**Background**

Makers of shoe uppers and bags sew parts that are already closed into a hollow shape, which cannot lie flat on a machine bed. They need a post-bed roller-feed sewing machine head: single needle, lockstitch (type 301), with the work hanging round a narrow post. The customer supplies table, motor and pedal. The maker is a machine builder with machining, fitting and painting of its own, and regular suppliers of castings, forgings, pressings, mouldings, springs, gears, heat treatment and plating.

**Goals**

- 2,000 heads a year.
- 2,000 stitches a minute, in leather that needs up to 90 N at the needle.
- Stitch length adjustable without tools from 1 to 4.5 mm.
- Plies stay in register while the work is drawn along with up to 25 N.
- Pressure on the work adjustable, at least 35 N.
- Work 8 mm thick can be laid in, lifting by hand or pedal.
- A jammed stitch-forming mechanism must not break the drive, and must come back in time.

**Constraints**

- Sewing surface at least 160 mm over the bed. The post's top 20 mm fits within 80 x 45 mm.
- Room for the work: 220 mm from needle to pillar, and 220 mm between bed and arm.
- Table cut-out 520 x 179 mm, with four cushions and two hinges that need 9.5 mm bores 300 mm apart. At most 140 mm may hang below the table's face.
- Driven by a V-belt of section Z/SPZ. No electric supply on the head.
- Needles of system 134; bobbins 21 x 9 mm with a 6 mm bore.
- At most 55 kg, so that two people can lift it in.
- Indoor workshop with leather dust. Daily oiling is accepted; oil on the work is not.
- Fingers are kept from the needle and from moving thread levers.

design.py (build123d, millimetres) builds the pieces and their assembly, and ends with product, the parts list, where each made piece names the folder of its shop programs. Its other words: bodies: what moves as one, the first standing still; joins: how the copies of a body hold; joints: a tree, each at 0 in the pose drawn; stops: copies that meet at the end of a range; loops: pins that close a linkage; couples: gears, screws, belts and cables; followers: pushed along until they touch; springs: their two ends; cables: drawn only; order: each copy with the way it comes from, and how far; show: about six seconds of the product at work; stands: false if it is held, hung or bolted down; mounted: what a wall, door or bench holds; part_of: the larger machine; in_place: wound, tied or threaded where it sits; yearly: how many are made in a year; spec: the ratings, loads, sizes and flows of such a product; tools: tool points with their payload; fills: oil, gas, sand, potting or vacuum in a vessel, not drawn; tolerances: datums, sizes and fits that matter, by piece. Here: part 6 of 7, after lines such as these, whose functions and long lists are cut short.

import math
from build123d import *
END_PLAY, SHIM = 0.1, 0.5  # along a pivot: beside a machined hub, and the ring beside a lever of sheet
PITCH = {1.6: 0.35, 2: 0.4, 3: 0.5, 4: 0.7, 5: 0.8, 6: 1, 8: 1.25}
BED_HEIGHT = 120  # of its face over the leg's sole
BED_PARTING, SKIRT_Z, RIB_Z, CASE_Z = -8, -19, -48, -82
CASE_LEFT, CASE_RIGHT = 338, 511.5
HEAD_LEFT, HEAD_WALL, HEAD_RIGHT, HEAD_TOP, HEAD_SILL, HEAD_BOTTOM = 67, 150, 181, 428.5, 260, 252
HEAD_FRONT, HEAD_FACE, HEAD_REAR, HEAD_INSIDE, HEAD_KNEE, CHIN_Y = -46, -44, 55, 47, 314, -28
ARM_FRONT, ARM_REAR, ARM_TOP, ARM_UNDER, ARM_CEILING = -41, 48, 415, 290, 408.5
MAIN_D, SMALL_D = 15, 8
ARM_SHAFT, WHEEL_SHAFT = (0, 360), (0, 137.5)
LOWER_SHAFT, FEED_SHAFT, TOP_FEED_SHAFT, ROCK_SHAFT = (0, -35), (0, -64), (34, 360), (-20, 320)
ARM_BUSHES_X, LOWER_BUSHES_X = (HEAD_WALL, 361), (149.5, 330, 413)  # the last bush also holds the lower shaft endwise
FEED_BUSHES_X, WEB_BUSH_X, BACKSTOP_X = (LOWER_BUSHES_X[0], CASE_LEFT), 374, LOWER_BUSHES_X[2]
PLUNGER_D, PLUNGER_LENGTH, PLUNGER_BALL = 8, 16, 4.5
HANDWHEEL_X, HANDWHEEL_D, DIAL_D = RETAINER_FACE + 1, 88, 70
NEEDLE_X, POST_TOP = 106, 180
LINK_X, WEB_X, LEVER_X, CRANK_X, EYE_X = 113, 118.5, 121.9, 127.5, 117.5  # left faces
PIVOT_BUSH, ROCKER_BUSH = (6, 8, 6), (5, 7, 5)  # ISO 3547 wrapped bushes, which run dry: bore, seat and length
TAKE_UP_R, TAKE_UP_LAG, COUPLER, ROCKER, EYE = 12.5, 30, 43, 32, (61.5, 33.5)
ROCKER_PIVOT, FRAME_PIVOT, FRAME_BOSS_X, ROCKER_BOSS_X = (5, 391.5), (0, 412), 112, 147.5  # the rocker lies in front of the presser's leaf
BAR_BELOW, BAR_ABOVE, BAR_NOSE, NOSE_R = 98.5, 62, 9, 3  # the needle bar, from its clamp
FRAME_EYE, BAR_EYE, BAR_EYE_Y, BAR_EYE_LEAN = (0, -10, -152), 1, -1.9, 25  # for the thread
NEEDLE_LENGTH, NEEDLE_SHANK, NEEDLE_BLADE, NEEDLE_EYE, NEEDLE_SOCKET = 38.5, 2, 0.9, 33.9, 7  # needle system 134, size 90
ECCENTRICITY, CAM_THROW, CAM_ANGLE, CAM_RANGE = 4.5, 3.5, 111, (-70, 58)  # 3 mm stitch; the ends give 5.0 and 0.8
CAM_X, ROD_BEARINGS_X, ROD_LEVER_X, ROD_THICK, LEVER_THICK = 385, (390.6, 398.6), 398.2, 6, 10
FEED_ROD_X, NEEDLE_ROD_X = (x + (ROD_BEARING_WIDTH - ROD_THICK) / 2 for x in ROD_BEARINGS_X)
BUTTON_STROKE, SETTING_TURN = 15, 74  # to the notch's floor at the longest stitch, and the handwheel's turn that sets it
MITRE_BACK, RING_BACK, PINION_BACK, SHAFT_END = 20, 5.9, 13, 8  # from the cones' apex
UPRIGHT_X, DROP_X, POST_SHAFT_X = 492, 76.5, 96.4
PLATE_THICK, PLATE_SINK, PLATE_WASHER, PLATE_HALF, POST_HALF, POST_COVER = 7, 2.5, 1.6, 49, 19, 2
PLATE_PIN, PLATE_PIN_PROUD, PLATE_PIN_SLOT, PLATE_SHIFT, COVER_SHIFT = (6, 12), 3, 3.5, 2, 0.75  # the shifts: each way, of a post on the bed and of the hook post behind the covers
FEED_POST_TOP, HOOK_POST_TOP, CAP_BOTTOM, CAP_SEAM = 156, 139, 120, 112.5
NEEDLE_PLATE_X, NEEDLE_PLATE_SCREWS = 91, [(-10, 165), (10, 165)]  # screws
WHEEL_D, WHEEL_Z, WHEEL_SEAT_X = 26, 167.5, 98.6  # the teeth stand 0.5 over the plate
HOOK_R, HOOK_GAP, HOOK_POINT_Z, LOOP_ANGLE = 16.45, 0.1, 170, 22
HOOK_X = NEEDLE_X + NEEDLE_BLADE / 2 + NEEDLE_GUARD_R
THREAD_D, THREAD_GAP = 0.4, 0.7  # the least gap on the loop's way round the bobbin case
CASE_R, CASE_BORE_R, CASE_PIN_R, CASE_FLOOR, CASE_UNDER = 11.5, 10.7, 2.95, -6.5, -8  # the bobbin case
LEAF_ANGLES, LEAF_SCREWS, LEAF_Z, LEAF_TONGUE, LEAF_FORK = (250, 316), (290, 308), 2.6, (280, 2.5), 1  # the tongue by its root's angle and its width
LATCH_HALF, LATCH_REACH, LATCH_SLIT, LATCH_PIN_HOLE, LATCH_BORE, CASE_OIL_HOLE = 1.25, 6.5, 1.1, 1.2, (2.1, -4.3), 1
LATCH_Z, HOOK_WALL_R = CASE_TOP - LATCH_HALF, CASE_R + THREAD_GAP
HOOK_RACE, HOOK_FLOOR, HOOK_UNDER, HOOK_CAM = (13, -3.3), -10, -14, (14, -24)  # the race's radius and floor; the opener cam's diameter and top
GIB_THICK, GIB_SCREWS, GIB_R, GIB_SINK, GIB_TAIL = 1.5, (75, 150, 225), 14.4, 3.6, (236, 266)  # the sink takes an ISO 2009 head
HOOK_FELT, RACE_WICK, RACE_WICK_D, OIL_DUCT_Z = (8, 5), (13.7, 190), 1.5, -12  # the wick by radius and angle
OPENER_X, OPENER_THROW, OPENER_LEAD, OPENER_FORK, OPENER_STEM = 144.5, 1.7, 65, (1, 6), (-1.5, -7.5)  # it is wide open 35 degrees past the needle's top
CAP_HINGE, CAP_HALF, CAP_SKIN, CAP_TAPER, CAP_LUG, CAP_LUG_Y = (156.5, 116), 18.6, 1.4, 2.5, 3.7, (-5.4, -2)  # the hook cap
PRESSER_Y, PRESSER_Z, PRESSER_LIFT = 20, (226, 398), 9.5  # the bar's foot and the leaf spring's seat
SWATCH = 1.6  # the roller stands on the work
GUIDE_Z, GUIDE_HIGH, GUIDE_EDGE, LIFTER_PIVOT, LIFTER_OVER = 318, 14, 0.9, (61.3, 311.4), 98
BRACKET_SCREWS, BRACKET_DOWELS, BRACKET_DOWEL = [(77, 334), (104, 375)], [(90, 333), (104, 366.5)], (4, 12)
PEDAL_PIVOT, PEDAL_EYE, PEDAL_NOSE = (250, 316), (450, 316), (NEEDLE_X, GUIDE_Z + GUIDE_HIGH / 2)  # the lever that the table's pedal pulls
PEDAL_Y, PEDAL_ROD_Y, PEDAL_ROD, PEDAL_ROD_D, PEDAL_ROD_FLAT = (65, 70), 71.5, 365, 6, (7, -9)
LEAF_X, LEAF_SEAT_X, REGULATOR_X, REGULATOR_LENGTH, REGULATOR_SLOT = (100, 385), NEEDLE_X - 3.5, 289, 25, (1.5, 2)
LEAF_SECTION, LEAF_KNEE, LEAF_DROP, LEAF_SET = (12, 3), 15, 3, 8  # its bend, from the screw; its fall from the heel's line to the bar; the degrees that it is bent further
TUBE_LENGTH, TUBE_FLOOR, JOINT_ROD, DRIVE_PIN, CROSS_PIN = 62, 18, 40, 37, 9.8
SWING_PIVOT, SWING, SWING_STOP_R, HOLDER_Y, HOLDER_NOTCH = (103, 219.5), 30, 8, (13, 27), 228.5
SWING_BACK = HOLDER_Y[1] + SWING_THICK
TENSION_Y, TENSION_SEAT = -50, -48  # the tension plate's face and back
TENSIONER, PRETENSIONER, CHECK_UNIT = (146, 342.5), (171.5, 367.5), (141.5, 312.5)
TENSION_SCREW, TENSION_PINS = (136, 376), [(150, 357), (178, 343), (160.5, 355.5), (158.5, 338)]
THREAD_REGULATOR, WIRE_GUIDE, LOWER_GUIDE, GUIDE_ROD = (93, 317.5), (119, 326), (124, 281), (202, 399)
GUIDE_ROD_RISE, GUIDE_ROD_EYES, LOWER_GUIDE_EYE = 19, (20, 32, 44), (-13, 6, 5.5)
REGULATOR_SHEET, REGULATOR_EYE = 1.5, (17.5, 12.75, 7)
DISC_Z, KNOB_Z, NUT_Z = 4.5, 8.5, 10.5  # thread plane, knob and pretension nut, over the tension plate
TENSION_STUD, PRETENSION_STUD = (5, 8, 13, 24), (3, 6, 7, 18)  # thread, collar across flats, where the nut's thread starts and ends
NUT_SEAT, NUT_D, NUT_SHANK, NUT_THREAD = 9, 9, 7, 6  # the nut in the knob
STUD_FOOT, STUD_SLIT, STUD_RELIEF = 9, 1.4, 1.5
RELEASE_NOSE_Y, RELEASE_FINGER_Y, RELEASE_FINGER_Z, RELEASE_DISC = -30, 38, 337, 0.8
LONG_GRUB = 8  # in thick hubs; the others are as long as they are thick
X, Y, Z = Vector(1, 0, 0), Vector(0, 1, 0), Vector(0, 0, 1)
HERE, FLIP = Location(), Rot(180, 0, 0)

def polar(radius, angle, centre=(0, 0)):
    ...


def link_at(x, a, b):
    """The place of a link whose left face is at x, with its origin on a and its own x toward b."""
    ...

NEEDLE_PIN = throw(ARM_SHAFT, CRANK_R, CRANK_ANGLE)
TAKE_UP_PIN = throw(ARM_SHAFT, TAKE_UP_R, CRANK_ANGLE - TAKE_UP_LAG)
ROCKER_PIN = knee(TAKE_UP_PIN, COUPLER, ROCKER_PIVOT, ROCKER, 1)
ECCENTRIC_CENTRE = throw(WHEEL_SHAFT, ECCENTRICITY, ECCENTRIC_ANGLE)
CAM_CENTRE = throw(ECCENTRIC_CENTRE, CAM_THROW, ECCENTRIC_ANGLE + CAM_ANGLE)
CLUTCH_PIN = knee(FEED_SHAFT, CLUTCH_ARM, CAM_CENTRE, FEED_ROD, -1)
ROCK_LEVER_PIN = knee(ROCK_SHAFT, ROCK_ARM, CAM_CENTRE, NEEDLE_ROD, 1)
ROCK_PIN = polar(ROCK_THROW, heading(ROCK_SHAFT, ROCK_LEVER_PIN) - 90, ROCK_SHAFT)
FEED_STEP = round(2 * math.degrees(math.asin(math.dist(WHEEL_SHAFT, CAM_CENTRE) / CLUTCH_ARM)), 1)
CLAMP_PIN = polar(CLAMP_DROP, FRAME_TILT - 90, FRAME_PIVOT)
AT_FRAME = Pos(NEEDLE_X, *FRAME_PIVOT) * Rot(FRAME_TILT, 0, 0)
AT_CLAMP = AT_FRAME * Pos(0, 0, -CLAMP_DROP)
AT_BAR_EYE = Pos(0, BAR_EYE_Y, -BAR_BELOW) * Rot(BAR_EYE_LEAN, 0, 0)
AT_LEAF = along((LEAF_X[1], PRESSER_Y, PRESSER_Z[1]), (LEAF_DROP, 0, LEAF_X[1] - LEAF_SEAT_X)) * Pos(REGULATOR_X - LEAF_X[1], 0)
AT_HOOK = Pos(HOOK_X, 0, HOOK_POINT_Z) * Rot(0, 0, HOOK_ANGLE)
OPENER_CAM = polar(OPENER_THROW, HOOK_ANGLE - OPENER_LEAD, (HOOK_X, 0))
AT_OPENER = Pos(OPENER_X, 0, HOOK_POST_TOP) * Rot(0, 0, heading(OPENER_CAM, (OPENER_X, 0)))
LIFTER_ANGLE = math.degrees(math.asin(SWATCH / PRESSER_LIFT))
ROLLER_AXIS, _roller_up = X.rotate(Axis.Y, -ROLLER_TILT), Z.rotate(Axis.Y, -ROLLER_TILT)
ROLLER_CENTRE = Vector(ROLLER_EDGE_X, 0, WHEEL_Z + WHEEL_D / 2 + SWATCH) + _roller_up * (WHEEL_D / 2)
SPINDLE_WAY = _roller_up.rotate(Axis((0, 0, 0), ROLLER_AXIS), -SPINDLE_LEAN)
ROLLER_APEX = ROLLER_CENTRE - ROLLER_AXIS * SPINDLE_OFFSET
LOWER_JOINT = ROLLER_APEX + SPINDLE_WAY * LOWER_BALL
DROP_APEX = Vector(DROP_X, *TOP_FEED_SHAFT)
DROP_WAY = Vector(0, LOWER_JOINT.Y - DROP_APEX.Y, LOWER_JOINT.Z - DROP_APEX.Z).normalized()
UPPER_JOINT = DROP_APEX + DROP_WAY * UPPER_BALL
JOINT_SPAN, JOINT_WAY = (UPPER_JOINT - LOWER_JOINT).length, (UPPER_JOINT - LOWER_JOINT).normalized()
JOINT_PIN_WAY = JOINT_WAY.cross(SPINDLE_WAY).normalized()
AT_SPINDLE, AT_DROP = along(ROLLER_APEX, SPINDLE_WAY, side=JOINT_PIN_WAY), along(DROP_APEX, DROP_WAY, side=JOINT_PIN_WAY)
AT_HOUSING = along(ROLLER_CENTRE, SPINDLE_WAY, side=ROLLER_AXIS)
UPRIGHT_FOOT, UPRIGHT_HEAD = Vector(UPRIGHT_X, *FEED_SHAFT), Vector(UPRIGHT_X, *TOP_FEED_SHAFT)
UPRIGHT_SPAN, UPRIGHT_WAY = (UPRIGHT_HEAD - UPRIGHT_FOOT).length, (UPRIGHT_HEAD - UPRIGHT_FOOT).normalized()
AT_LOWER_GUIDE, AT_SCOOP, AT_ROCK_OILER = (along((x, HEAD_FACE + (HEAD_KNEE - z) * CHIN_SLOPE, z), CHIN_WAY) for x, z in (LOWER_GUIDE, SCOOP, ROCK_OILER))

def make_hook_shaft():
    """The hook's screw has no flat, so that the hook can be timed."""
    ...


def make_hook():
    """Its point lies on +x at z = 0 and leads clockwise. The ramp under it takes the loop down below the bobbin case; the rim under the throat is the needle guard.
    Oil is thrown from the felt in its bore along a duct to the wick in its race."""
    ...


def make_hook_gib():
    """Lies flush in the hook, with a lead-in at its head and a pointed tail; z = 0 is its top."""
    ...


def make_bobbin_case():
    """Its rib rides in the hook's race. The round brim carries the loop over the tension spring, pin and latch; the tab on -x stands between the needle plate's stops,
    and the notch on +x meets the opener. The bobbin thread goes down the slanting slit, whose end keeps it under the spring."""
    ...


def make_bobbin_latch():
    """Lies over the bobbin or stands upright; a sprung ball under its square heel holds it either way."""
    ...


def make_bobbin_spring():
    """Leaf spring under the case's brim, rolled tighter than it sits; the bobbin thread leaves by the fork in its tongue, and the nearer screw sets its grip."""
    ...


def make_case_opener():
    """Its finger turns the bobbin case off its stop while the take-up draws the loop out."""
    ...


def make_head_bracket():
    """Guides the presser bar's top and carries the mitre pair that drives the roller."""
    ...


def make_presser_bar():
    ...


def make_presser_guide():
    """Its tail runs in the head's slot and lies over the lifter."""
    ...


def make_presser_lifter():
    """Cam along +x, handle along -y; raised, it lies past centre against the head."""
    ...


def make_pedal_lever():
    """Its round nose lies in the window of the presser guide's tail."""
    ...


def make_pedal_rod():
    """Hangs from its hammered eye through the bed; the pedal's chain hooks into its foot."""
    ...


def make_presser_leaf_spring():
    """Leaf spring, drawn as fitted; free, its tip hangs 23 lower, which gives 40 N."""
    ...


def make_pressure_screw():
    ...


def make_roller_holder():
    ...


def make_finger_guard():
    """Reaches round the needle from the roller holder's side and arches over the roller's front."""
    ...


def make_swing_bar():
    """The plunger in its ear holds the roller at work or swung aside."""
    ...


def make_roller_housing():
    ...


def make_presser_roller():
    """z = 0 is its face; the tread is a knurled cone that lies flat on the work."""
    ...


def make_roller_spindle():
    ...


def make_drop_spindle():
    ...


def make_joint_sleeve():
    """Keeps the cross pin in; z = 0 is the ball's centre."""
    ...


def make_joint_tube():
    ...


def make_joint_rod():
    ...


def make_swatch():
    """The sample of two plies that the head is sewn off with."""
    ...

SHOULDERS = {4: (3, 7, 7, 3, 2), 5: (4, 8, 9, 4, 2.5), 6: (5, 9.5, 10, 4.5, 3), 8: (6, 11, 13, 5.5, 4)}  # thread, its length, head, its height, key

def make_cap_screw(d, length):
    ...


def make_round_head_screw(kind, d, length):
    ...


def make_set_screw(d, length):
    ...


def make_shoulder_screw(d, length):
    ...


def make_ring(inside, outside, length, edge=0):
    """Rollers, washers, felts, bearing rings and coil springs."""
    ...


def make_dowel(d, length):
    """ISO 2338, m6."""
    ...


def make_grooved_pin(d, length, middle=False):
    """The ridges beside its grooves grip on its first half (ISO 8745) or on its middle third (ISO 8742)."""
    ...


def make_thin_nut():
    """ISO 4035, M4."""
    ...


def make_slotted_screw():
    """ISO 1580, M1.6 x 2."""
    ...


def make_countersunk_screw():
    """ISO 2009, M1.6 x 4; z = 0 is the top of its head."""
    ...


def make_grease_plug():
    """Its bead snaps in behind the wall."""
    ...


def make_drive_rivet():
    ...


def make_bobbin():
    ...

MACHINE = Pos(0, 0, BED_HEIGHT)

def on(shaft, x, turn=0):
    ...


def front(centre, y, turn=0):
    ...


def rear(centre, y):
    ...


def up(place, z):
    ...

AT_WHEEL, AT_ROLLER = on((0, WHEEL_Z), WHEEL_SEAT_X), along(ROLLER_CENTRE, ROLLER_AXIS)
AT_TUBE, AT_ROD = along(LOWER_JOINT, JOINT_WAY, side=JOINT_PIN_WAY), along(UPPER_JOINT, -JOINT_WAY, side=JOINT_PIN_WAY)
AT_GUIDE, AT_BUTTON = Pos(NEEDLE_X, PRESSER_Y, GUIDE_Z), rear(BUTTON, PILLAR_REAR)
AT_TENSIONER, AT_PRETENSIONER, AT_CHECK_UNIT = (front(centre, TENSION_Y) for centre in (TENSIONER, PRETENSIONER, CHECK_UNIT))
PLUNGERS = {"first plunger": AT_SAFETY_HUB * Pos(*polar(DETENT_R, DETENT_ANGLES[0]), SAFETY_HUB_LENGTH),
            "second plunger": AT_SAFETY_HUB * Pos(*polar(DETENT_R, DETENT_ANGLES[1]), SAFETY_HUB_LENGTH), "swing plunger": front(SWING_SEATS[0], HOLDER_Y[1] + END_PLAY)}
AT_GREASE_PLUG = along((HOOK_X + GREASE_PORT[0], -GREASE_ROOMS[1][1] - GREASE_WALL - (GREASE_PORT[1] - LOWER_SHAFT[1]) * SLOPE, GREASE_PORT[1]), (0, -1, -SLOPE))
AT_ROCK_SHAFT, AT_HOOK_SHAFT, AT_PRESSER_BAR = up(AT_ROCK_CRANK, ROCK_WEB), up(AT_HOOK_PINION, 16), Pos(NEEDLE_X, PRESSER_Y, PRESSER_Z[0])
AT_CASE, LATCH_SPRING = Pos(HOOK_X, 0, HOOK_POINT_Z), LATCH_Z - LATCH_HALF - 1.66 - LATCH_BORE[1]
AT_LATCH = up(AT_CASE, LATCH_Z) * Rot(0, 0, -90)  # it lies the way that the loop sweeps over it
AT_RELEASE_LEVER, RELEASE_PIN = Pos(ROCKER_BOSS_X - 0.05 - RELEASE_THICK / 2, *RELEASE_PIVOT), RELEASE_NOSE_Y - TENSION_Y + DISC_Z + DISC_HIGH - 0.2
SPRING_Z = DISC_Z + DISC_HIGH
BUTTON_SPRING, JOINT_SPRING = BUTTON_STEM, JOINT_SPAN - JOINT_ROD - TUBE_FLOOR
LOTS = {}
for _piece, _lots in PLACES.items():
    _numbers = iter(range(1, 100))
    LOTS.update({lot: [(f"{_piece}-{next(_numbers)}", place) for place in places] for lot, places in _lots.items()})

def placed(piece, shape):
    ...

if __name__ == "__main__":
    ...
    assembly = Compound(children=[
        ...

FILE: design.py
        MACHINE * AT_GREASE_PLUG * make_grease_plug(),  # Grease plug-1
        MACHINE * AT_HOOK_SHAFT * make_hook_shaft(),  # Hook shaft-1
        MACHINE * AT_HOOK * make_hook(),  # Hook-1
        MACHINE * AT_HOOK * make_hook_gib(),  # Hook gib-1
        MACHINE * AT_CASE * make_bobbin_case(),  # Bobbin case-1
        MACHINE * up(AT_CASE, CASE_FLOOR) * make_bobbin(),  # Bobbin-1
        MACHINE * up(AT_CASE, LEAF_Z) * make_bobbin_spring(),  # Bobbin spring-1
        MACHINE * AT_LATCH * make_bobbin_latch(),  # Bobbin latch-1
        MACHINE * AT_LATCH * rear((0, 0), -2.5) * make_ring(0.65, LATCH_PIN_HOLE + 0.05, 5, 0.1),  # Latch pin-1
        MACHINE * up(AT_CASE, LATCH_Z - LATCH_HALF - 1) * Sphere(1),  # Latch ball-1
        MACHINE * up(AT_CASE, LATCH_BORE[1]) * make_ring(1.5, 2, LATCH_SPRING),  # Latch spring-1
        MACHINE * up(AT_HOOK, HOOK_FLOOR) * FLIP * make_ring(0, *HOOK_FELT),  # Hook felt-1
        MACHINE * AT_HOOK * Pos(*polar(*RACE_WICK), OIL_DUCT_Z) * make_ring(0, RACE_WICK_D, -GIB_THICK - OIL_DUCT_Z),  # Race felt-1
        *placed("Bobbin spring screw", make_slotted_screw()),  # Bobbin spring screw
        MACHINE * AT_OPENER * make_case_opener(),  # Case opener-1

        MACHINE * make_head_bracket(),  # Head bracket-1
        MACHINE * AT_PRESSER_BAR * make_presser_bar(),  # Presser bar-1
        MACHINE * AT_GUIDE * make_presser_guide(),  # Presser guide-1
        MACHINE * on(LIFTER_PIVOT, NEEDLE_X - 2.6, LIFTER_ANGLE - 90) * make_presser_lifter(),  # Presser lifter-1
        MACHINE * AT_LEAF * make_presser_leaf_spring(),  # Presser leaf spring-1
        MACHINE * Pos(REGULATOR_X, PRESSER_Y, (AT_LEAF * Pos(-3.4, 0, LEAF_SECTION[1])).position.Z) * make_pressure_screw(),  # Pressure screw-1
        MACHINE * Pos(PEDAL_PIVOT[0], PEDAL_Y[0], PEDAL_PIVOT[1]) * make_pedal_lever(),  # Pedal lever-1
        MACHINE * Pos(PEDAL_EYE[0], PEDAL_ROD_Y, PEDAL_EYE[1]) * make_pedal_rod(),  # Pedal rod-1
        MACHINE * front(PEDAL_EYE, PEDAL_Y[0]) * make_thin_nut(),  # Pedal rod nut-1
        MACHINE * make_roller_holder(),  # Roller holder-1
        MACHINE * make_finger_guard(),  # Finger guard-1
        MACHINE * Pos(SWING_PIVOT[0], HOLDER_Y[1], SWING_PIVOT[1]) * make_swing_bar(),  # Swing bar-1
        MACHINE * rear(SWING_PIVOT, SWING_BACK) * make_ring(5.3, 10, 0.5),  # Swing wave washer-1
        MACHINE * AT_HOUSING * make_roller_housing(),  # Roller housing-1
        MACHINE * AT_ROLLER * make_presser_roller(),  # Presser roller-1
        MACHINE * AT_SPINDLE * make_roller_spindle(),  # Roller spindle-1
        MACHINE * AT_DROP * make_drop_spindle(),  # Drop spindle-1
        *placed("Joint sleeve", make_joint_sleeve()),  # Joint sleeve
        MACHINE * AT_TUBE * make_joint_tube(),  # Joint tube-1
        MACHINE * AT_ROD * make_joint_rod(),  # Joint rod-1
        MACHINE * up(AT_TUBE, TUBE_FLOOR) * make_ring(3.8, 4.6, JOINT_SPRING),  # Joint spring-1
        MACHINE * Pos(NEEDLE_X, 0, WHEEL_Z + WHEEL_D / 2) * make_swatch(),  # Swatch-1

        *placed("Long set screw", make_set_screw(6, LONG_GRUB)),  # Long set screw
        *placed("Set screw M6", make_set_screw(6, 6)),  # Set screw M6
        *placed("Set screw M5", make_set_screw(5, LONG_GRUB)),  # Set screw M5
        *placed("Set screw M4", make_set_screw(4, 4)),  # Set screw M4
        *placed("Needle screw", make_set_screw(3, 3)),  # Needle screw
        *placed("Duct screw", make_set_screw(2, 2)),  # Duct screw
        *placed("Clamp screw", make_cap_screw(3, 8)),  # Clamp screw
        *placed("Arm bolt", make_cap_screw(8, 25)),  # Arm bolt
        *placed("Arm dowel", make_dowel(6, 16)),  # Arm dowel
        *placed("Plate pin", make_dowel(*PLATE_PIN)),  # Plate pin
        *placed("Bracket dowel", make_dowel(*BRACKET_DOWEL)),  # Bracket dowel
        *placed("Plate screw", make_cap_screw(6, 16)),  # Plate screw
        *placed("Plate washer", make_ring(6.4, 12, PLATE_WASHER)),  # Plate washer
        *placed("Cap screw M5", make_cap_screw(5, 14)),  # Cap screw M5
        *placed("Leg screw", make_cap_screw(5, 10)),  # Leg screw
        *placed("Face screw", make_cap_screw(4, 12)),  # Face screw
        *placed("Housing screw", make_cap_screw(3, 10)),  # Housing screw
        *placed("Gib screw", make_countersunk_screw()),  # Gib screw
        *placed("Button screw M4", make_round_head_screw("button", 4, 10)),  # Button screw M4
        *placed("Button screw M3", make_round_head_screw("button", 3, 6)),  # Button screw M3
        *placed("Pan screw M4", make_round_head_screw("pan", 4, 8)),  # Pan screw M4
        *placed("Pan screw M3", make_round_head_screw("pan", 3, 10)),  # Pan screw M3
        *placed("Frame pivot", make_shoulder_screw(8, 20)),  # Frame pivot
        *placed("Rocker pivot", make_shoulder_screw(6, 20)),  # Rocker pivot
        *placed("Rod pivot", make_shoulder_screw(6, 10)),  # Rod pivot
        *placed("Lever pivot", make_shoulder_screw(5, 6)),  # Lever pivot
        *placed("Lever shim", make_ring(5, 10, SHIM)),  # Lever shim
        *placed("Pedal rod pivot", make_shoulder_screw(5, 3)),  # Pedal rod pivot
        *placed("Release pivot", make_shoulder_screw(4, 4)),  # Release pivot
        *placed("Release stop", make_grooved_pin(3, 14)),  # Release stop
        *placed("Small pivot", make_shoulder_screw(4, 10)),  # Small pivot
        *placed("Cap pivot", make_shoulder_screw(4, 4)),  # Cap pivot
        *placed("Short dowel", make_grooved_pin(3, 8)),  # Short dowel
        *placed("Cross pin", make_ring(0, 2, CROSS_PIN, 0.3)),  # Cross pin
        *placed("Drive pin", make_grooved_pin(2, 8)),  # Drive pin
        *placed("Drive rivet", make_drive_rivet()),  # Drive rivet
    ])


# ---------------------------------------------------------------- Product


def copies(names):
    """The copies of a comma-separated list of lots and single pieces."""
    return [copy for name in names.split(", ") for copy in ([c for c, _ in LOTS[name]] if name in LOTS else [name if name[0] == "@" else f"{name}-1"])]


def point(*where):
    return [round(v, 4) for v in Vector(*where) + Z * BED_HEIGHT]


def way(vector):
    return [round(v, 6) for v in vector]


def axis_of(place):
    return Plane(place).z_dir


def made(material, finish, names, **more):
    return {name: {"folder": name.lower().replace(" ", "_").replace("-", "_"), "material": material, "finish": finish, **more} for name in names.split(", ")}


def sold(name, material, finish, grams, **more):
    return {"bought": name, "material": material, "finish": finish, "grams": grams, **more}


def male(d, start, end):
    return {"male": True, "d": d, "pitch": PITCH[d], "from": [0, 0, start], "to": [0, 0, end]}


def female(d, start, end):
    return {"male": False, "d": d, "pitch": PITCH[d], "from": list(start), "to": list(end)}


def pivot(d, length, grams, finish="blackened steel"):
    thread, reach = SHOULDERS[d][:2]
    return sold(f"shoulder screw {d} x {length}, M{thread}, 12.9", "alloy steel 12.9", finish, grams, threads=[male(thread, 0, -reach)])


def bush(size, grams):
    return sold(f"sintered bronze bush {size}", "sintered bronze SINT-A50, oil-soaked", "bronze", grams)


def dry_bush(size, grams):
    return sold("wrapped bush ISO 3547, {} x {} x {}, PTFE-lined".format(*size), "steel, lined with bronze and PTFE", "grey steel", grams)


def pressed(names, into):
    return [[copy, copies(into)[0], "press"] for copy in copies(names)]


def joint(name, parent, at, axis, kind="hinge", **more):
    return {"name": name, "type": kind, "on": parent, "moves": name, "at": point(at), "axis": way(axis), **more}


def others(name, pose):
    return {other: value for other, value in pose.items() if other != name}


def stops(name, ends, between):
    return [{"joint": name, "at": end, "between": copies(between)} for end in ends]


def loop(one, other, at, axis=X, **more):
    return {"between": [one, other], "at": point(at), "axis": way(axis), **more}


def geared(follows, drive, ratio, between):
    return {"follows": follows, "drive": drive, "ratio": ratio, "between": copies(between)}


def first(name):
    return [{"put": copies(name)}]


def put(names, side, travel, **more):
    return [{"put": copies(names), "from": way(side), "travel": travel, **more}]


def led(names, *path, **more):
    return [{"put": copies(names), "path": [way(move) for move in path], **more}]


def each(lots, travel):
    """Every copy of the lots along its own axis: from its top, or from below if the travel is negative."""
    return [{"put": [copy], "from": way(axis_of(place) * math.copysign(1, travel)), "travel": abs(travel)} for lot in lots.split(", ") for copy, place in LOTS[lot]]


def slid(name, side, travel, screws):
    """Shaft and hubs go together, and the set screws go down on the flats."""
    return put(name, side, travel) + each(screws, 8)


def reached(lot, travel, *path):
    """A set screw that is brought in through an opening of the casting, and then goes along its own axis."""
    (_, place), = LOTS[lot]
    return led(lot, axis_of(place) * travel, *path)


def group(name, *steps):
    return [{"group": name, "steps": sum(steps, [])}]


def lined(name, bearing, *more):
    """A link with its ball bearing pressed in."""
    return group(f"{name} with bearing", first(name), put(f"{bearing} outer ring, {bearing} inner ring", X, 10), *more)


def hub(name, screws, *path):
    """A hub goes in with its set screws started."""
    return group(f"{name} with screws", first(name), each(screws or f"{name} screw", 12)) + led(f"@{name} with screws", *path)


WHITE, DARK, BRIGHT, BLACK, SATIN = "#d9dbe0 paint", "#303138 paint", "bright steel", "blackened steel", "nickel"
CASE_STEEL, TURNING_STEEL = "case-hardening steel 16MnCr5", "free-cutting steel 11SMnPb30"
CLUTCH = "drawn cup roller clutch with bearings HFL0822, one-way, 8 x 12 x 22, 3.15 N m"
PLUNGER = "ball plunger M8 x 16, slot, steel, heavy spring, 47 to 73 N"
ROD_BEARING = "deep groove ball bearing 61808-2RZ/C3, 40 x 52 x 7, sealed and greased"  # ISO 5753 clearance C3, as both rings are pressed
PIN_BEARING = "deep groove ball bearing 688-2Z/C3, 8 x 16 x 5, shielded and greased"  # likewise
PRESSER_RANGE, LIFTER_RANGE, CASE_RANGE = [-SWATCH, PRESSER_LIFT - SWATCH], [-LIFTER_ANGLE, LIFTER_OVER - LIFTER_ANGLE], (-2.5, 2.5)
AS_SET = {"handwheel": 0, "stitch cam": 0, "lifter": 0, "roller swing": 0}  # each stays while another is worked
LIFTED = {**AS_SET, "lifter": LIFTER_RANGE[1]}
LONGEST_STITCH = {**AS_SET, "handwheel": SETTING_TURN, "stitch cam": CAM_RANGE[0]}
FRAME_UP, OPENER_WAY = axis_of(AT_FRAME), Plane(AT_OPENER).x_dir
THREAD_Y = TENSION_Y - DISC_Z
NEEDLE_THREAD = [[body, point(at), way(Vector(toward).normalized())] for body, at, toward in (
    ("frame", (front(GUIDE_ROD, ARM_FRONT, GUIDE_ROD_RISE) * Pos(20, 0, 11)).position, -Z.rotate(Axis.Y, -GUIDE_ROD_RISE)),
    ("frame", (PRETENSIONER[0] + 1.5, THREAD_Y, PRETENSIONER[1] - 1.5), (-1, 0, -1)),
    ("frame", (TENSION_PINS[2][0] + 1.5, THREAD_Y, TENSION_PINS[2][1] - 1.5), (-1, 0, -1)),
    ("frame", (TENSIONER[0] + 3.5, THREAD_Y, TENSIONER[1]), -Z),
    ("frame", (CHECK_UNIT[0] + 13, THREAD_Y, CHECK_UNIT[1]), -Z),
    ("frame", (CHECK_UNIT[0], THREAD_Y, CHECK_UNIT[1] - 13), -X),
    ("frame", (CHECK_UNIT[0] - 17, THREAD_Y - 2, CHECK_UNIT[1] + 3), Z),
    ("frame", (front(THREAD_REGULATOR, HEAD_FACE) * Pos(REGULATOR_EYE)).position, Z),
    ("take-up lever", (link_at(EYE_X + 1.25, TAKE_UP_PIN, ROCKER_PIN) * Pos(*EYE)).position, -X),
    ("frame", (WIRE_GUIDE[0] - 16, HEAD_FACE - 6, WIRE_GUIDE[1]), -Z),
    ("frame", (AT_LOWER_GUIDE * Pos(LOWER_GUIDE_EYE)).position, -Plane(AT_LOWER_GUIDE).y_dir),
    ("needle frame", (AT_FRAME * Pos(FRAME_EYE)).position, -FRAME_UP),
    ("needle bar", up(AT_CLAMP * AT_BAR_EYE, 1).position, -axis_of(AT_CLAMP * AT_BAR_EYE)),
    ("needle bar", up(AT_CLAMP, NEEDLE_SOCKET - BAR_BELOW - NEEDLE_EYE - 0.5).position, (1, 0, -1)))]

# The head has no electrics: the motor, its switch and the belt guard belong to the table.
product = {
    "name": "Post-bed roller-feed sewing machine head",
    "yearly": 2000,
    "pieces": {
        **made("cast iron", WHITE, "Bed, Hook post"),
        **made("cast iron", WHITE, "Arm", threads=[female(8, (REGULATOR_X, PRESSER_Y, ARM_TOP), (REGULATOR_X, PRESSER_Y, ARM_CEILING)),
               *(female(d, (x, TENSION_SEAT, z), (x, TENSION_Y + 11, z)) for d, (x, z) in ((5, TENSIONER), (3, PRETENSIONER), (4, CHECK_UNIT)))]),
        **made("cast iron", WHITE, "Feed post", threads=[female(3, (WHEEL_SEAT_X, 0, WHEEL_Z), (NEEDLE_PLATE_X + 2, 0, WHEEL_Z))]),
        **made("cast iron", "black paint", "Handwheel"),
        **made("cast steel", BLACK, "Head bracket"),
        **made("alloy steel 42CrMo4", BLACK, "Needle frame, Bar clamp, Rock crank, Roller spindle, Drop spindle"),
        **made("aluminium A380", DARK, "Face cover"),
        **made("aluminium A380", "#8e908f paint", "Bottom cover"),
        **made("aluminium 7075-T6", "aluminium", "Feed rod, Needle feed rod"),
        **made("aluminium 5052-H32", "aluminium", "Number plate"),
        **made("mild steel S235", WHITE, "Feed post plate, Hook post plate"),
        **made("steel DC01", WHITE, "Post cover, Pillar cover, Arm cover"),
        **made("steel DC01", BLACK, "Support leg, Cam washer, Bearing retainer, Release lever"),
        **made("mild steel S235", BLACK, "Pedal lever, Pedal rod"),
        **made("steel DC01", "chrome", "Tension plate, Tension disc, Pretension disc, Lower thread guide"),
        **made("structural steel S355", "chrome", "Finger guard"),
        **made("steel DC01", SATIN, "Thread regulator, Release disc"),
        **made("stainless steel 304", "stainless steel", "Guide rod"),
        **made("stainless spring steel 301", "stainless steel", "Take-up guard, Wire guide"),
        **made("spring steel", BRIGHT, "Check spring, Bobbin spring", flexible=True),
        **made("spring steel", BRIGHT, "Bobbin latch"),
        **made("spring steel", BLACK, "Presser leaf spring"),
        **made("ABS", "#2c303a plastic", "Shaft cap"),
        **made("ABS", "black plastic", "Tension knob"),
        **made("PA6-GF30", "black plastic", "Grease case"),
        **made("phenolic laminate", "#6b4226 plastic", "Brake band"),
        **made("rubber NBR", "black rubber", "Bearing plug, Front plug, Side plug, Case gasket"),
        **made("steel C45", BRIGHT, "Handwheel shaft, Arm shaft, Lower shaft, Upright shaft, Top feed shaft, Post shaft, Rock shaft, Hook shaft, Needle bar, Presser bar"),
        **made("steel C45", BRIGHT, "Safety hub, Feed eccentric, Brake drum"),
        **made("steel C45", BLACK, "Clutch lever, Rock lever, Needle crank, Presser guide, Roller holder, Swing bar"),
        **made("sintered steel", "grey steel", "Safety pulley"),
        **made("steel C45", "chrome", "Presser lifter"),
        **made("steel C45", BRIGHT, "Wheel stud", threads=[male(3, -STUD_RELIEF, -5.5)]),
        **made(CASE_STEEL, BRIGHT, "Mitre gear, Ring gear, Feed pinion, Hook gear, Hook pinion, Feed wheel, Presser roller, Take-up pin, Frame guide pin, Feed shaft"),
        **made("nitriding steel 31CrMoV9", BRIGHT, "Hook, Bobbin case"),
        **made("alloy steel 42CrMo4", BRIGHT, "Crank pin, Needle link, Take-up lever, Take-up rocker, Hook gib, Case opener, Stitch cam, Joint tube, Joint rod"),
        **made("alloy steel 42CrMo4", SATIN, "Needle plate, Hook cap, Roller housing"),
        **made(TURNING_STEEL, BLACK, "Joint sleeve, Check spring cup"),
        **made(TURNING_STEEL, "chrome", "Stitch button, Spare seat"),
        **made(TURNING_STEEL, BLACK, "Pressure screw", threads=[male(8, 0.6, REGULATOR_LENGTH - 0.5)]),

        **made(TURNING_STEEL, BLACK, "Check spring stud", threads=[male(4, 0, -STUD_FOOT)]),
        **made(TURNING_STEEL, SATIN, "Tension stud", threads=[male(5, -STUD_RELIEF, -STUD_FOOT), male(5, *TENSION_STUD[2:])]),
        **made(TURNING_STEEL, SATIN, "Pretension stud", threads=[male(3, -STUD_RELIEF, -STUD_FOOT), male(3, *PRETENSION_STUD[2:])]),
        **made(TURNING_STEEL, "chrome", "Tension nut", threads=[female(5, (0, 0, 0), (0, 0, NUT_THREAD))]),
        "Needle": sold("sewing machine needle, system 134, size 90", "hardened steel", "chrome", 0.45),
        "Swatch": sold("offcut of upper leather, two plies of 0.8", "leather", "#38343e leather", 4, prop=True),
        "Oil wick": sold("round felt wick 4 x 35", "wool felt", "white felt", 0.1),
        "Oil felt": sold("round felt plug 3 x 4", "wool felt", "white felt", 0.01),
        "Hook shaft felt": sold("round felt plug 10 x 12", "wool felt", "black felt", 0.3),
        "Rock shaft felt": sold("round felt plug 7 x 18", "wool felt", "black felt", 0.2),
        "Hook felt": sold("round felt plug 8 x 5", "wool felt", "white felt", 0.08),
        "Race felt": sold("round felt cord 1.5 x 10.5", "wool felt", "white felt", 0.01),
        "Bar felt": sold("round felt cord 4 x 75", "wool felt", "white felt", 0.3),
        "Link felt": sold("round felt plug 6 x 12", "wool felt", "white felt", 0.1),
        "Grease plug": sold("blanking plug for a 6 hole in a 1.6 wall", "rubber NBR", "black rubber", 0.2),
        "Latch pin": sold("coiled spring pin ISO 8750 1.2 x 5", "spring steel", BRIGHT, 0.02),
        "Latch ball": sold("steel ball 2", "bearing steel 100Cr6", BRIGHT, 0.03),
        "Latch spring": sold("compression spring 0.25 x 2, 10 coils, free length 8", "spring steel", BRIGHT, 0.03),
        "Bobbin spring screw": sold("slotted pan head screw ISO 1580 M1.6 x 2", "steel", BRIGHT, 0.08, threads=[male(1.6, 0, -2)]),
        "Gib screw": sold("slotted countersunk screw ISO 2009 M1.6 x 4", "steel", BRIGHT, 0.07, threads=[male(1.6, -1, -4)]),
        "Sealing cap": sold("sealing cap DIN 443, 12", "steel", WHITE, 1.3),
        "Release pin": sold("needle roller 2 x 25.8", "bearing steel 100Cr6", BRIGHT, 0.6),
        "Release pivot": pivot(4, 4, 1.5), "Release washer": {"bought": "ISO7089 M4"}, "Pedal rod pivot": pivot(5, 3, 3), "Pedal rod nut": {"bought": "ISO4035 M4"},
        "Bobbin": sold("sewing machine bobbin 21 x 9, bore 6", "steel", BRIGHT, 4),
        "Warning label": sold("self-adhesive warning label 67 x 46", "PVC", "#d8c800 plastic", 0.8),
        "Timing pulley": sold("timing pulley HTD 5M, 26 teeth, 15 mm belt, bore 15", "aluminium 6061", "aluminium", 68, threads=[female(6, (MAIN_D / 2, 0, 4), (15, 0, 4))]),
        "Upper belt": sold("timing belt HTD 5M, 15 wide, endless, 575 long, 115 teeth", "rubber", "black rubber", 29, flexible=True),
        "Lower belt": sold("timing belt HTD 5M, 15 wide, endless, 475 long, 95 teeth", "rubber", "black rubber", 24, flexible=True),
        "Roller clutch cup": sold(CLUTCH, "case-hardened sheet steel", BRIGHT, 3.5),
        "Roller clutch rollers": sold(CLUTCH, "bearing steel 100Cr6", BRIGHT, 3.5),
        "Main bearing outer ring": {"bought": "BEARING 6202"}, "Main bearing inner ring": {"bought": "BEARING 6202"},
        "End bearing outer ring": {"bought": "BEARING 6201"}, "End bearing inner ring": {"bought": "BEARING 6201"},
        "Pin bearing outer ring": sold(PIN_BEARING, "bearing steel 100Cr6", BRIGHT, 2.7), "Pin bearing inner ring": sold(PIN_BEARING, "bearing steel 100Cr6", BRIGHT, 1.3),
        "Rod bearing outer ring": sold(ROD_BEARING, "bearing steel 100Cr6", BRIGHT, 21), "Rod bearing inner ring": sold(ROD_BEARING, "bearing steel 100Cr6", BRIGHT, 13),
        "Pivot bush": dry_bush(PIVOT_BUSH, 1), "Rocker bush": dry_bush(ROCKER_BUSH, 0.7),
        "Main bush": bush("15 x 21 x 25", 28), "Small bush": bush("8 x 12 x 12", 5), "Long bush": bush("8 x 12 x 16", 6.6), "Short bush": bush("8 x 12 x 8", 3.3),
        "Post bush": bush("8 x 14 x 12", 8.2),
        "Main collar": sold("shaft collar 15 x 25 x 8, M4", "steel", BLACK, 19, threads=[female(4, (MAIN_D / 2, 0, 4), (12.5, 0, 4))]),
        "Small collar": sold("shaft collar DIN 705 A, 8 x 16 x 8, M4", "steel", BLACK, 9, threads=[female(4, (SMALL_D / 2, 0, 4), (8, 0, 4))]),
        "Ball plunger": sold(PLUNGER, "mild steel", BLACK, 4.8, threads=[male(PLUNGER_D, -PLUNGER_LENGTH, 0)]), "Plunger ball": sold(PLUNGER, "hardened steel", BRIGHT, 0.37),
        "Cam wave washer": sold("wave spring washer 28.5 x 36 x 0.6, free height 1.6, 340 N at 1.1", "spring steel", BLACK, 1.8, flexible=True),
        "Frame wave washer": sold("wave spring washer 8 x 14 x 0.15, for 8 mm shaft, 25 N", "spring steel", BRIGHT, 0.12, flexible=True),
        "Lever shim": sold("shim ring 5 x 10 x 0.5, steel, DIN 988", "steel strip, cold rolled", BRIGHT, 0.23),
        "Cam circlip": sold("shaft circlip DIN 471 28 x 1.5, groove 26.6 x 1.6", "spring steel", BLACK, 2.7, flexible=True),
        "Tension spring": sold("compression spring 0.8 x 8.2, 5 coils, free length 15", "spring steel", BRIGHT, 0.7),
        "Pretension spring": sold("compression spring 0.4 x 4.4, 6 coils, free length 7", "spring steel", BRIGHT, 0.1),
        "Button spring": sold("compression spring 0.6 x 9, 7 coils, free length 28", "spring steel", BRIGHT, 0.5),
        "Brake spring": sold("compression spring 0.8 x 6.3, 5 coils, free length 14.5", "spring steel", BRIGHT, 0.45),
        "Joint spring": sold("compression spring 0.4 x 4.6, 20 coils, free length 38", "spring steel", BRIGHT, 0.3),
        "Frame pivot": pivot(8, 20, 15), "Rocker pivot": pivot(6, 20, 8), "Rod pivot": pivot(6, 10, 5.9),
        "Lever pivot": pivot(5, 6, 3.4), "Small pivot": pivot(4, 10, 2.1), "Cap pivot": pivot(4, 4, 1.5, "chrome"),
        "Cross pin": sold("needle roller 2 x 9.8", "bearing steel 100Cr6", BRIGHT, 0.24),
        "Drive pin": sold("grooved pin ISO 8742, 2 x 8", "steel", BRIGHT, 0.2), "Short dowel": sold("grooved pin ISO 8745, 3 x 8", "steel", BRIGHT, 0.44),
        "Release stop": sold("grooved pin ISO 8745, 3 x 14", "steel", BRIGHT, 0.8), "Brake pin": sold("grooved pin ISO 8745, 4 x 24", "steel", BRIGHT, 2.4),
        "Drive rivet": sold("round head grooved pin ISO 8746 2 x 5", "steel", "chrome", 0.2),
        "Pretension nut": {"bought": "DIN466 M3", "finish": "chrome"},
        "Swing wave washer": {"bought": "DIN137 M5"}, "Cap wave washer": {"bought": "DIN137 M4"}, "Button clip": {"bought": "DIN6799 5"}, "Plate washer": {"bought": "ISO7089 M6"},
        "Long set screw": {"bought": "ISO4026 M6x8"}, "Set screw M6": {"bought": "ISO4026 M6x6"}, "Set screw M5": {"bought": "ISO4026 M5x8"}, "Set screw M4": {"bought": "ISO4026 M4x4"},
        "Needle screw": {"bought": "ISO4026 M3x3"}, "Duct screw": {"bought": "ISO4026 M2x2"}, "Clamp screw": {"bought": "ISO4762 M3x8"},
        "Plate pin": {"bought": "ISO2338 6x12"}, "Bracket dowel": {"bought": "ISO2338 4x12"},
        "Arm bolt": {"bought": "ISO4762 M8x25"}, "Plate screw": {"bought": "ISO4762 M6x16", "finish": "chrome"}, "Cap screw M5": {"bought": "ISO4762 M5x14"},
        "Leg screw": {"bought": "ISO4762 M5x10"}, "Face screw": {"bought": "ISO4762 M4x12"},
        "Button screw M4": {"bought": "ISO7380 M4x10", "finish": BLACK}, "Button screw M3": {"bought": "ISO7380 M3x6", "finish": SATIN},
        "Pan screw M4": {"bought": "ISO7045 M4x8", "finish": "chrome"}, "Pan screw M3": {"bought": "ISO7045 M3x10", "finish": "chrome"},
        "Housing screw": {"bought": "ISO4762 M3x10"}, "Brake screw": {"bought": "ISO7380 M4x30"}, "Arm dowel": {"bought": "ISO2338 6x16"},
        "Feed post dowel": {"bought": "ISO2338 8x10", "finish": WHITE}, "Hook post dowel": {"bought": "ISO2338 4x8", "finish": WHITE},
    },
    "bodies": {body: copies(names) for body, names in {
        "frame": "Bed, Arm",  # with the tension discs, which float on their studs
        "handwheel": "Handwheel, handwheel screws, Handwheel shaft, wheel inner ring, End bearing inner ring, upper drive pulley, upper drive pulley screw, "
                     "lower drive pulley, lower drive pulley screw, Feed eccentric, eccentric screw, cam stop, Cam washer, Cam wave washer, Cam circlip",
        "arm shaft": "Arm shaft, arm inner ring, arm pulley, arm pulley screw, Needle crank, crank screw, Crank pin, crank pin screw, link inner ring, take-up inner ring",
        "lower shaft": "Lower shaft, Safety hub, Safety pulley, first plunger, first plunger ball, second plunger, second plunger ball, "
                       "pulley collar, pulley collar screw, thrust collar, thrust collar screw, Hook gear, hook gear screw, safety hub screw",  # if the hook jams, the pulley runs on alone
        "hook": "Hook shaft, Hook pinion, hook pinion screw, Hook, hook screw, Hook gib, gib screws, Hook felt, Race felt, duct screw",
        "bobbin case": "Bobbin case, Bobbin spring, bobbin spring screws, Latch pin", "bobbin latch": "Bobbin latch", "latch ball": "Latch ball",
        "bobbin": "Bobbin", "opener": "Case opener, fork felt", "hook cap": "Hook cap",
        "needle link": "Needle link, link outer ring", "take-up lever": "Take-up lever, Take-up pin, take-up outer ring",
        "take-up rocker": "Take-up rocker, rocker hub bushes, Rocker bush",
        "needle frame": "Needle frame, Link felt", "needle bar": "Needle bar, Bar clamp, clamp screw, Needle, needle screw",
        "stitch cam": "Stitch cam, feed rod inner ring, needle rod inner ring", "stitch button": "Stitch button, Button clip",
        "feed rod": "Feed rod, feed rod outer ring, feed rod bush", "clutch lever": "Clutch lever, drive cup, clutch pivot",
        "needle feed rod": "Needle feed rod, needle rod outer ring, needle rod bush",
        "rock shaft": "Rock shaft, Rock lever, rock lever screw, rock pivot, Rock crank, rock crank screw, rock collar, rock collar screw",
        # The clutches' rollers lie in their cups, and grip the feed shaft one way only
        "feed shaft": "Feed shaft, drive rollers, backstop rollers, feed mitre, feed mitre screw, case mitre, case mitre screw, clutch collar, clutch collar screw, Brake drum, drum screw",
        "post shaft": "Post shaft, post mitre, post mitre screw, wheel pinion", "feed wheel": "Feed wheel, wheel gear",
        "upright shaft": "Upright shaft, foot mitre, foot mitre screw, top mitre, top mitre screw",
        "top feed shaft": "Top feed shaft, pillar mitre, pillar mitre screw, head mitre, head mitre screw, feed collar, feed collar screw",
        "drop spindle": "Drop spindle, drop mitre, drop mitre screw, upper sleeve",
        "upper cross pin": "upper pin", "joint rod": "Joint rod, drive pin", "lower cross pin": "lower pin", "joint tube": "Joint tube",
        "presser bar": "Presser bar, Presser guide, guide screw, Roller holder, holder screw, swing stop, swing pivot, Swing wave washer, Finger guard, finger guard screw",
        "roller swing": "Swing bar, Roller housing, housing screws, spindle bush, roller pivot, swing plunger", "swing ball": "swing plunger ball",
        "roller spindle": "Roller spindle, roller pinion, lower sleeve", "roller": "Presser roller, roller gear",
        "pedal lever": "Pedal lever, pedal rod pivot, Pedal rod nut", "pedal rod": "Pedal rod",
        "release lever": "Release lever", "release pin": "Release pin", "release disc": "Release disc",
        "lifter": "Presser lifter", "pressure screw": "Pressure screw", "tension knob": "Tension knob, Tension nut", "pretension nut": "Pretension nut", "swatch": "Swatch",
    }.items()},
    # Pivots, plungers, the screws of brake, bar clamp, gib and oil duct, and the set screws on flats go in with medium threadlocker.
    "joins": [
        *pressed("lower bushes, small bed bushes, foot bush, case bush, backstop cup, arm dowels, plate pins, rivets, bed felts, Brake pin", "Bed"),
        *pressed("arm bushes, small arm bushes, upright bush, pillar bush, presser bush, arm outer ring, wheel outer ring, End bearing outer ring, "
                 "bearing plugs, Front plug, Side plug, wicks, Bar felt, Rock shaft felt, Sealing cap, release stop, Frame guide pin, bracket dowels", "Arm"),
        *pressed("Post bush, pinion bush, Feed post dowel", "Feed post"), *pressed("hook bushes, Hook post dowel, post felt, Hook shaft felt", "Hook post"),
        *pressed("bracket bushes", "Head bracket"), *pressed("spindle bush", "Roller housing"),
        *pressed("wheel inner ring, End bearing inner ring", "Handwheel shaft"), *pressed("arm inner ring", "Arm shaft"),
        *pressed("drive cup", "Clutch lever"), *pressed("cam stop", "Feed eccentric"), *pressed("swing stop", "Roller holder"),
        *pressed("Take-up pin", "Take-up lever"), *pressed("thread pins, Spare seat", "Tension plate"), ["Tension knob-1", "Tension nut-1", "overmould"],
        *pressed("wheel pinion", "Post shaft"), *pressed("wheel gear", "Feed wheel"), *pressed("roller gear", "Presser roller"),
        *pressed("roller pinion, lower sleeve", "Roller spindle"), *pressed("upper sleeve", "Drop spindle"), *pressed("drive pin", "Joint rod"),
        *pressed("Latch pin", "Bobbin case"), *pressed("Hook felt, Race felt", "Hook"), *pressed("fork felt", "Case opener"), *pressed("Link felt", "Needle frame"),
        *pressed("feed rod outer ring, feed rod bush", "Feed rod"), *pressed("needle rod outer ring, needle rod bush", "Needle feed rod"),
        *pressed("feed rod inner ring, needle rod inner ring", "Stitch cam"), *pressed("link inner ring, take-up inner ring", "Crank pin"),
        *pressed("link outer ring", "Needle link"), *pressed("take-up outer ring", "Take-up lever"), *pressed("rocker hub bushes, Rocker bush", "Take-up rocker"),
        ["Bar clamp-1", "Needle bar-1", "clamp"], ["Grease plug-1", "Grease case-1", "snap"],
        *([copy, "Arm-1", "glue"] for copy in copies("Warning label, Wire guide, Guide rod")),
    ],
    "joints": [
        joint("handwheel", "frame", (HANDWHEEL_X, *WHEEL_SHAFT), X, after=others("handwheel", AS_SET)),
        joint("arm shaft", "frame", (HEAD_WALL, *ARM_SHAFT), X),
        joint("lower shaft", "frame", (LOWER_BUSHES_X[0], *LOWER_SHAFT), X),
        joint("hook", "frame", (HOOK_X, 0, HOOK_POST_TOP), Z),
        joint("bobbin case", "frame", (HOOK_X, 0, HOOK_POINT_Z), Z, range=list(CASE_RANGE)),  # it rides in the hook, and the needle plate holds it back
        joint("bobbin", "bobbin case", (HOOK_X, 0, HOOK_POINT_Z), Z),
        joint("bobbin latch", "bobbin case", AT_LATCH.position, -X, range=[0, 180], after={"hook cap": 90}, holds_by=copies("Latch ball, Bobbin latch")),
        joint("latch ball", "bobbin case", up(AT_CASE, LATCH_Z - LATCH_HALF - 1).position, Z, "slide", range=[-0.4, 0]),
        joint("opener", "frame", (OPENER_X, 0, HOOK_POST_TOP + 5), Z),
        joint("hook cap", "frame", (CAP_HINGE[0], -3.5, CAP_HINGE[1]), Y, range=[0, 90], holds_by=copies("Cap wave washer, Hook cap")),
        joint("needle link", "arm shaft", (LINK_X + 2.5, *NEEDLE_PIN), X),
        joint("take-up lever", "arm shaft", (LEVER_X + 2.5, *TAKE_UP_PIN), X),
        joint("take-up rocker", "frame", (CRANK_X + 10, *ROCKER_PIVOT), X),
        joint("needle frame", "frame", (NEEDLE_X, *FRAME_PIVOT), X),
        joint("needle bar", "needle frame", (NEEDLE_X, *CLAMP_PIN), FRAME_UP, "slide"),
        joint("stitch cam", "handwheel", (CAM_X + 10, *ECCENTRIC_CENTRE), X, range=list(CAM_RANGE), after=others("stitch cam", AS_SET), holds_by=copies("Cam washer, Stitch cam")),
        joint("stitch button", "frame", AT_BUTTON.position, -Y, "slide", range=[0, BUTTON_STROKE], after=LONGEST_STITCH),  # holds the cam by its notch while the handwheel sets the stitch
        joint("feed rod", "stitch cam", (FEED_ROD_X + ROD_THICK / 2, *CAM_CENTRE), X),
        joint("clutch lever", "frame", (ROD_LEVER_X + 8, *FEED_SHAFT), X),
        joint("needle feed rod", "stitch cam", (NEEDLE_ROD_X + ROD_THICK / 2, *CAM_CENTRE), X),
        joint("rock shaft", "frame", (HEAD_WALL, *ROCK_SHAFT), X),
        joint("feed shaft", "frame", (CASE_LEFT, *FEED_SHAFT), X, holds_by=copies("Brake band, Brake drum")),
        joint("post shaft", "frame", (POST_SHAFT_X, 0, 0), Z),
        joint("feed wheel", "frame", AT_WHEEL.position, X),
        joint("upright shaft", "frame", UPRIGHT_FOOT + UPRIGHT_WAY * MITRE_BACK, UPRIGHT_WAY),
        joint("top feed shaft", "frame", (WEB_BUSH_X, *TOP_FEED_SHAFT), X),
        joint("drop spindle", "frame", DROP_APEX + DROP_WAY * MITRE_BACK, -DROP_WAY),
        joint("upper cross pin", "drop spindle", UPPER_JOINT, Plane(AT_DROP).y_dir),
        joint("joint rod", "upper cross pin", UPPER_JOINT, JOINT_PIN_WAY),
        joint("presser bar", "frame", AT_GUIDE.position, Z, "slide", range=PRESSER_RANGE),
        joint("roller swing", "presser bar", (SWING_PIVOT[0], HOLDER_Y[1] + 3, SWING_PIVOT[1]), Y, range=[0, SWING], after=others("roller swing", LIFTED), holds_by=copies("swing plunger ball, Roller holder")),
        joint("swing ball", "roller swing", PLUNGERS["swing plunger"].position, Y, "slide", range=[0, 1.1]),
        joint("roller spindle", "roller swing", ROLLER_APEX + SPINDLE_WAY * MITRE_BACK, SPINDLE_WAY),
        joint("lower cross pin", "roller spindle", LOWER_JOINT, Plane(AT_SPINDLE).y_dir),
        joint("joint tube", "lower cross pin", LOWER_JOINT, JOINT_PIN_WAY),
        joint("roller", "roller swing", ROLLER_CENTRE - ROLLER_AXIS * 8, ROLLER_AXIS),
        joint("lifter", "frame", (NEEDLE_X, *LIFTER_PIVOT), X, range=LIFTER_RANGE, after=others("lifter", AS_SET), holds_by=copies("Presser lifter, Presser guide")),
        joint("pedal lever", "frame", rear(PEDAL_PIVOT, sum(PEDAL_Y) / 2).position, Y),
        joint("pedal rod", "pedal lever", rear(PEDAL_EYE, PEDAL_ROD_Y).position, Y),
        joint("release lever", "frame", AT_RELEASE_LEVER.position, X, range=[0, 5]),
        joint("release pin", "frame", AT_TENSIONER.position, -Y, "slide", range=[0, 1.2]),
        joint("release disc", "frame", up(AT_TENSIONER, SPRING_Z).position, -Y, "slide", range=[0, 1]),
        joint("pressure screw", "frame", (REGULATOR_X, PRESSER_Y, ARM_TOP), Z, "screw", pitch=PITCH[8], range=[-1440, 3960], comes_out=True),
        joint("tension knob", "frame", up(AT_TENSIONER, KNOB_Z + 12).position, -Y, "screw", pitch=PITCH[5], range=[-1080, 3240], comes_out=True),
        joint("pretension nut", "frame", up(AT_PRETENSIONER, NUT_Z + 4).position, -Y, "screw", pitch=PITCH[3], range=[-1440, 5760], comes_out=True),
        joint("swatch", "frame", (NEEDLE_X, 0, POST_TOP + 1), Y, "slide", range=[0, 60], loose=True),
    ],
    "stops": [
        *stops("hook cap", (0, 90), "Hook cap, Hook post"), *stops("stitch cam", CAM_RANGE, "Stitch cam, cam stop"),
        *stops("stitch button", [0], "Button clip, Arm"), *stops("stitch button", [BUTTON_STROKE], "Stitch button, Stitch cam"),
        *stops("presser bar", PRESSER_RANGE, "Presser guide, Arm"), *stops("lifter", LIFTER_RANGE, "Presser lifter, Arm"),
        *stops("roller swing", (0, SWING), "Swing bar, swing stop"), *stops("bobbin latch", (0, 180), "Bobbin latch, Bobbin case"),
        *stops("bobbin case", CASE_RANGE, "Bobbin case, Needle plate"),
    ],
    "loops": [
        loop("needle link", "needle bar", (LINK_X + 2.5, *CLAMP_PIN)),
        loop("take-up rocker", "take-up lever", (CRANK_X + 2.5, *ROCKER_PIN)),
        loop("feed rod", "clutch lever", (FEED_ROD_X + ROD_THICK / 2, *CLUTCH_PIN)),
        loop("needle feed rod", "rock shaft", (NEEDLE_ROD_X + ROD_THICK / 2, *ROCK_LEVER_PIN)),
        loop("needle frame", "rock shaft", (NEEDLE_X - 9, *ROCK_PIN), type="slot", along=way(FRAME_UP)),
        loop("opener", "hook", (*OPENER_CAM, HOOK_POST_TOP + 3), Z, type="slot", along=way(OPENER_WAY)),
        loop("presser bar", "lifter", (NEEDLE_X, *polar(PRESSER_LIFT, LIFTER_ANGLE, LIFTER_PIVOT)), type="slot", along=way(Y)),  # a cam that only lifts: seams and the pedal raise the tail off it
        loop("presser bar", "pedal lever", rear(PEDAL_NOSE, sum(PEDAL_Y) / 2).position, Y, type="slot", along=way(X)),
        loop("pedal rod", "frame", (PEDAL_EYE[0], PEDAL_ROD_Y, SKIRT_Z / 2), Y, type="slot", along=way(Z)),
        *(loop("joint tube", "joint rod", (AT_ROD * Pos(x, 0, z)).position, JOINT_PIN_WAY, type="slot", along=way(JOINT_WAY))
          for x, z in ((-3.5, DRIVE_PIN), (3.5, DRIVE_PIN), (0, JOINT_SPAN - TUBE_LENGTH + 1))),  # the pin in both slots, the rod in the bore
    ],
    "couples": [
        {"follows": "arm shaft", "drive": "handwheel", "between": copies("arm pulley, upper drive pulley"), "belt": "Upper belt-1"},
        {"follows": "lower shaft", "drive": "handwheel", "between": copies("Safety pulley, lower drive pulley"), "belt": "Lower belt-1"},
        geared("hook", "lower shaft", -2, "Hook pinion, Hook gear"),
        geared("feed shaft", "handwheel", FEED_STEP / 360, "drive rollers, Feed eccentric"),  # no gears: rod and one-way clutch give one step a turn, as long as the stitch is set; this is its mean
        geared("post shaft", "feed shaft", -1, "post mitre, feed mitre"),
        geared("feed wheel", "post shaft", 0.5, "wheel gear, wheel pinion"),
        geared("upright shaft", "feed shaft", 1, "foot mitre, case mitre"),
        geared("top feed shaft", "upright shaft", -1, "pillar mitre, top mitre"),
        geared("drop spindle", "top feed shaft", 1, "drop mitre, head mitre"),
        geared("roller", "roller spindle", -0.5, "roller gear, roller pinion"),
    ],
    "followers": [
        {"joint": "latch ball", "between": copies("Latch ball, Bobbin latch"), "toward": 1},
        {"joint": "swing ball", "between": copies("swing plunger ball, Roller holder"), "toward": -1},
        # The tension spring pushes these three back
        {"joint": "release lever", "between": copies("Release lever, Presser guide, release stop"), "toward": -1},
        {"joint": "release pin", "between": copies("Release pin, Release lever"), "toward": -1},
        {"joint": "release disc", "between": copies("Release disc, Release pin, outer disc"), "toward": -1},
    ],
    "springs": [
        # The leaf's heel rests on the arm as well
        {"copy": "Presser leaf spring-1", "from": ["pressure screw", point(up(AT_LEAF, LEAF_SECTION[1]).position)], "to": ["presser bar", point(NEEDLE_X, PRESSER_Y, PRESSER_Z[1])]},
        {"copy": "Button spring-1", "from": ["frame", point(AT_BUTTON.position)], "to": ["stitch button", point(up(AT_BUTTON, BUTTON_SPRING).position)]},
        {"copy": "Tension spring-1", "from": ["release disc", point(up(AT_TENSIONER, SPRING_Z + RELEASE_DISC).position)], "to": ["tension knob", point(up(AT_TENSIONER, KNOB_Z + NUT_SEAT).position)]},
        {"copy": "Pretension spring-1", "from": ["frame", point(up(AT_PRETENSIONER, SPRING_Z).position)], "to": ["pretension nut", point(up(AT_PRETENSIONER, NUT_Z).position)]},
        {"copy": "Latch spring-1", "from": ["bobbin case", point(up(AT_CASE, LATCH_BORE[1]).position)], "to": ["latch ball", point(up(AT_CASE, LATCH_BORE[1] + LATCH_SPRING).position)]},
        {"copy": "Joint spring-1", "from": ["joint tube", point(up(AT_TUBE, TUBE_FLOOR).position)], "to": ["joint rod", point(up(AT_ROD, JOINT_ROD).position)]},
    ],
    "cables": [{"d": THREAD_D, "finish": "white cloth", "through": NEEDLE_THREAD}],
    "fills": [{"in": "Grease case-1", "of": "lithium grease", "litres": 0.015}],
    "tools": [{"on": "Needle-1", "at": point(up(AT_CLAMP, NEEDLE_SOCKET - BAR_BELOW - NEEDLE_LENGTH).position), "payload_kg": 0}],
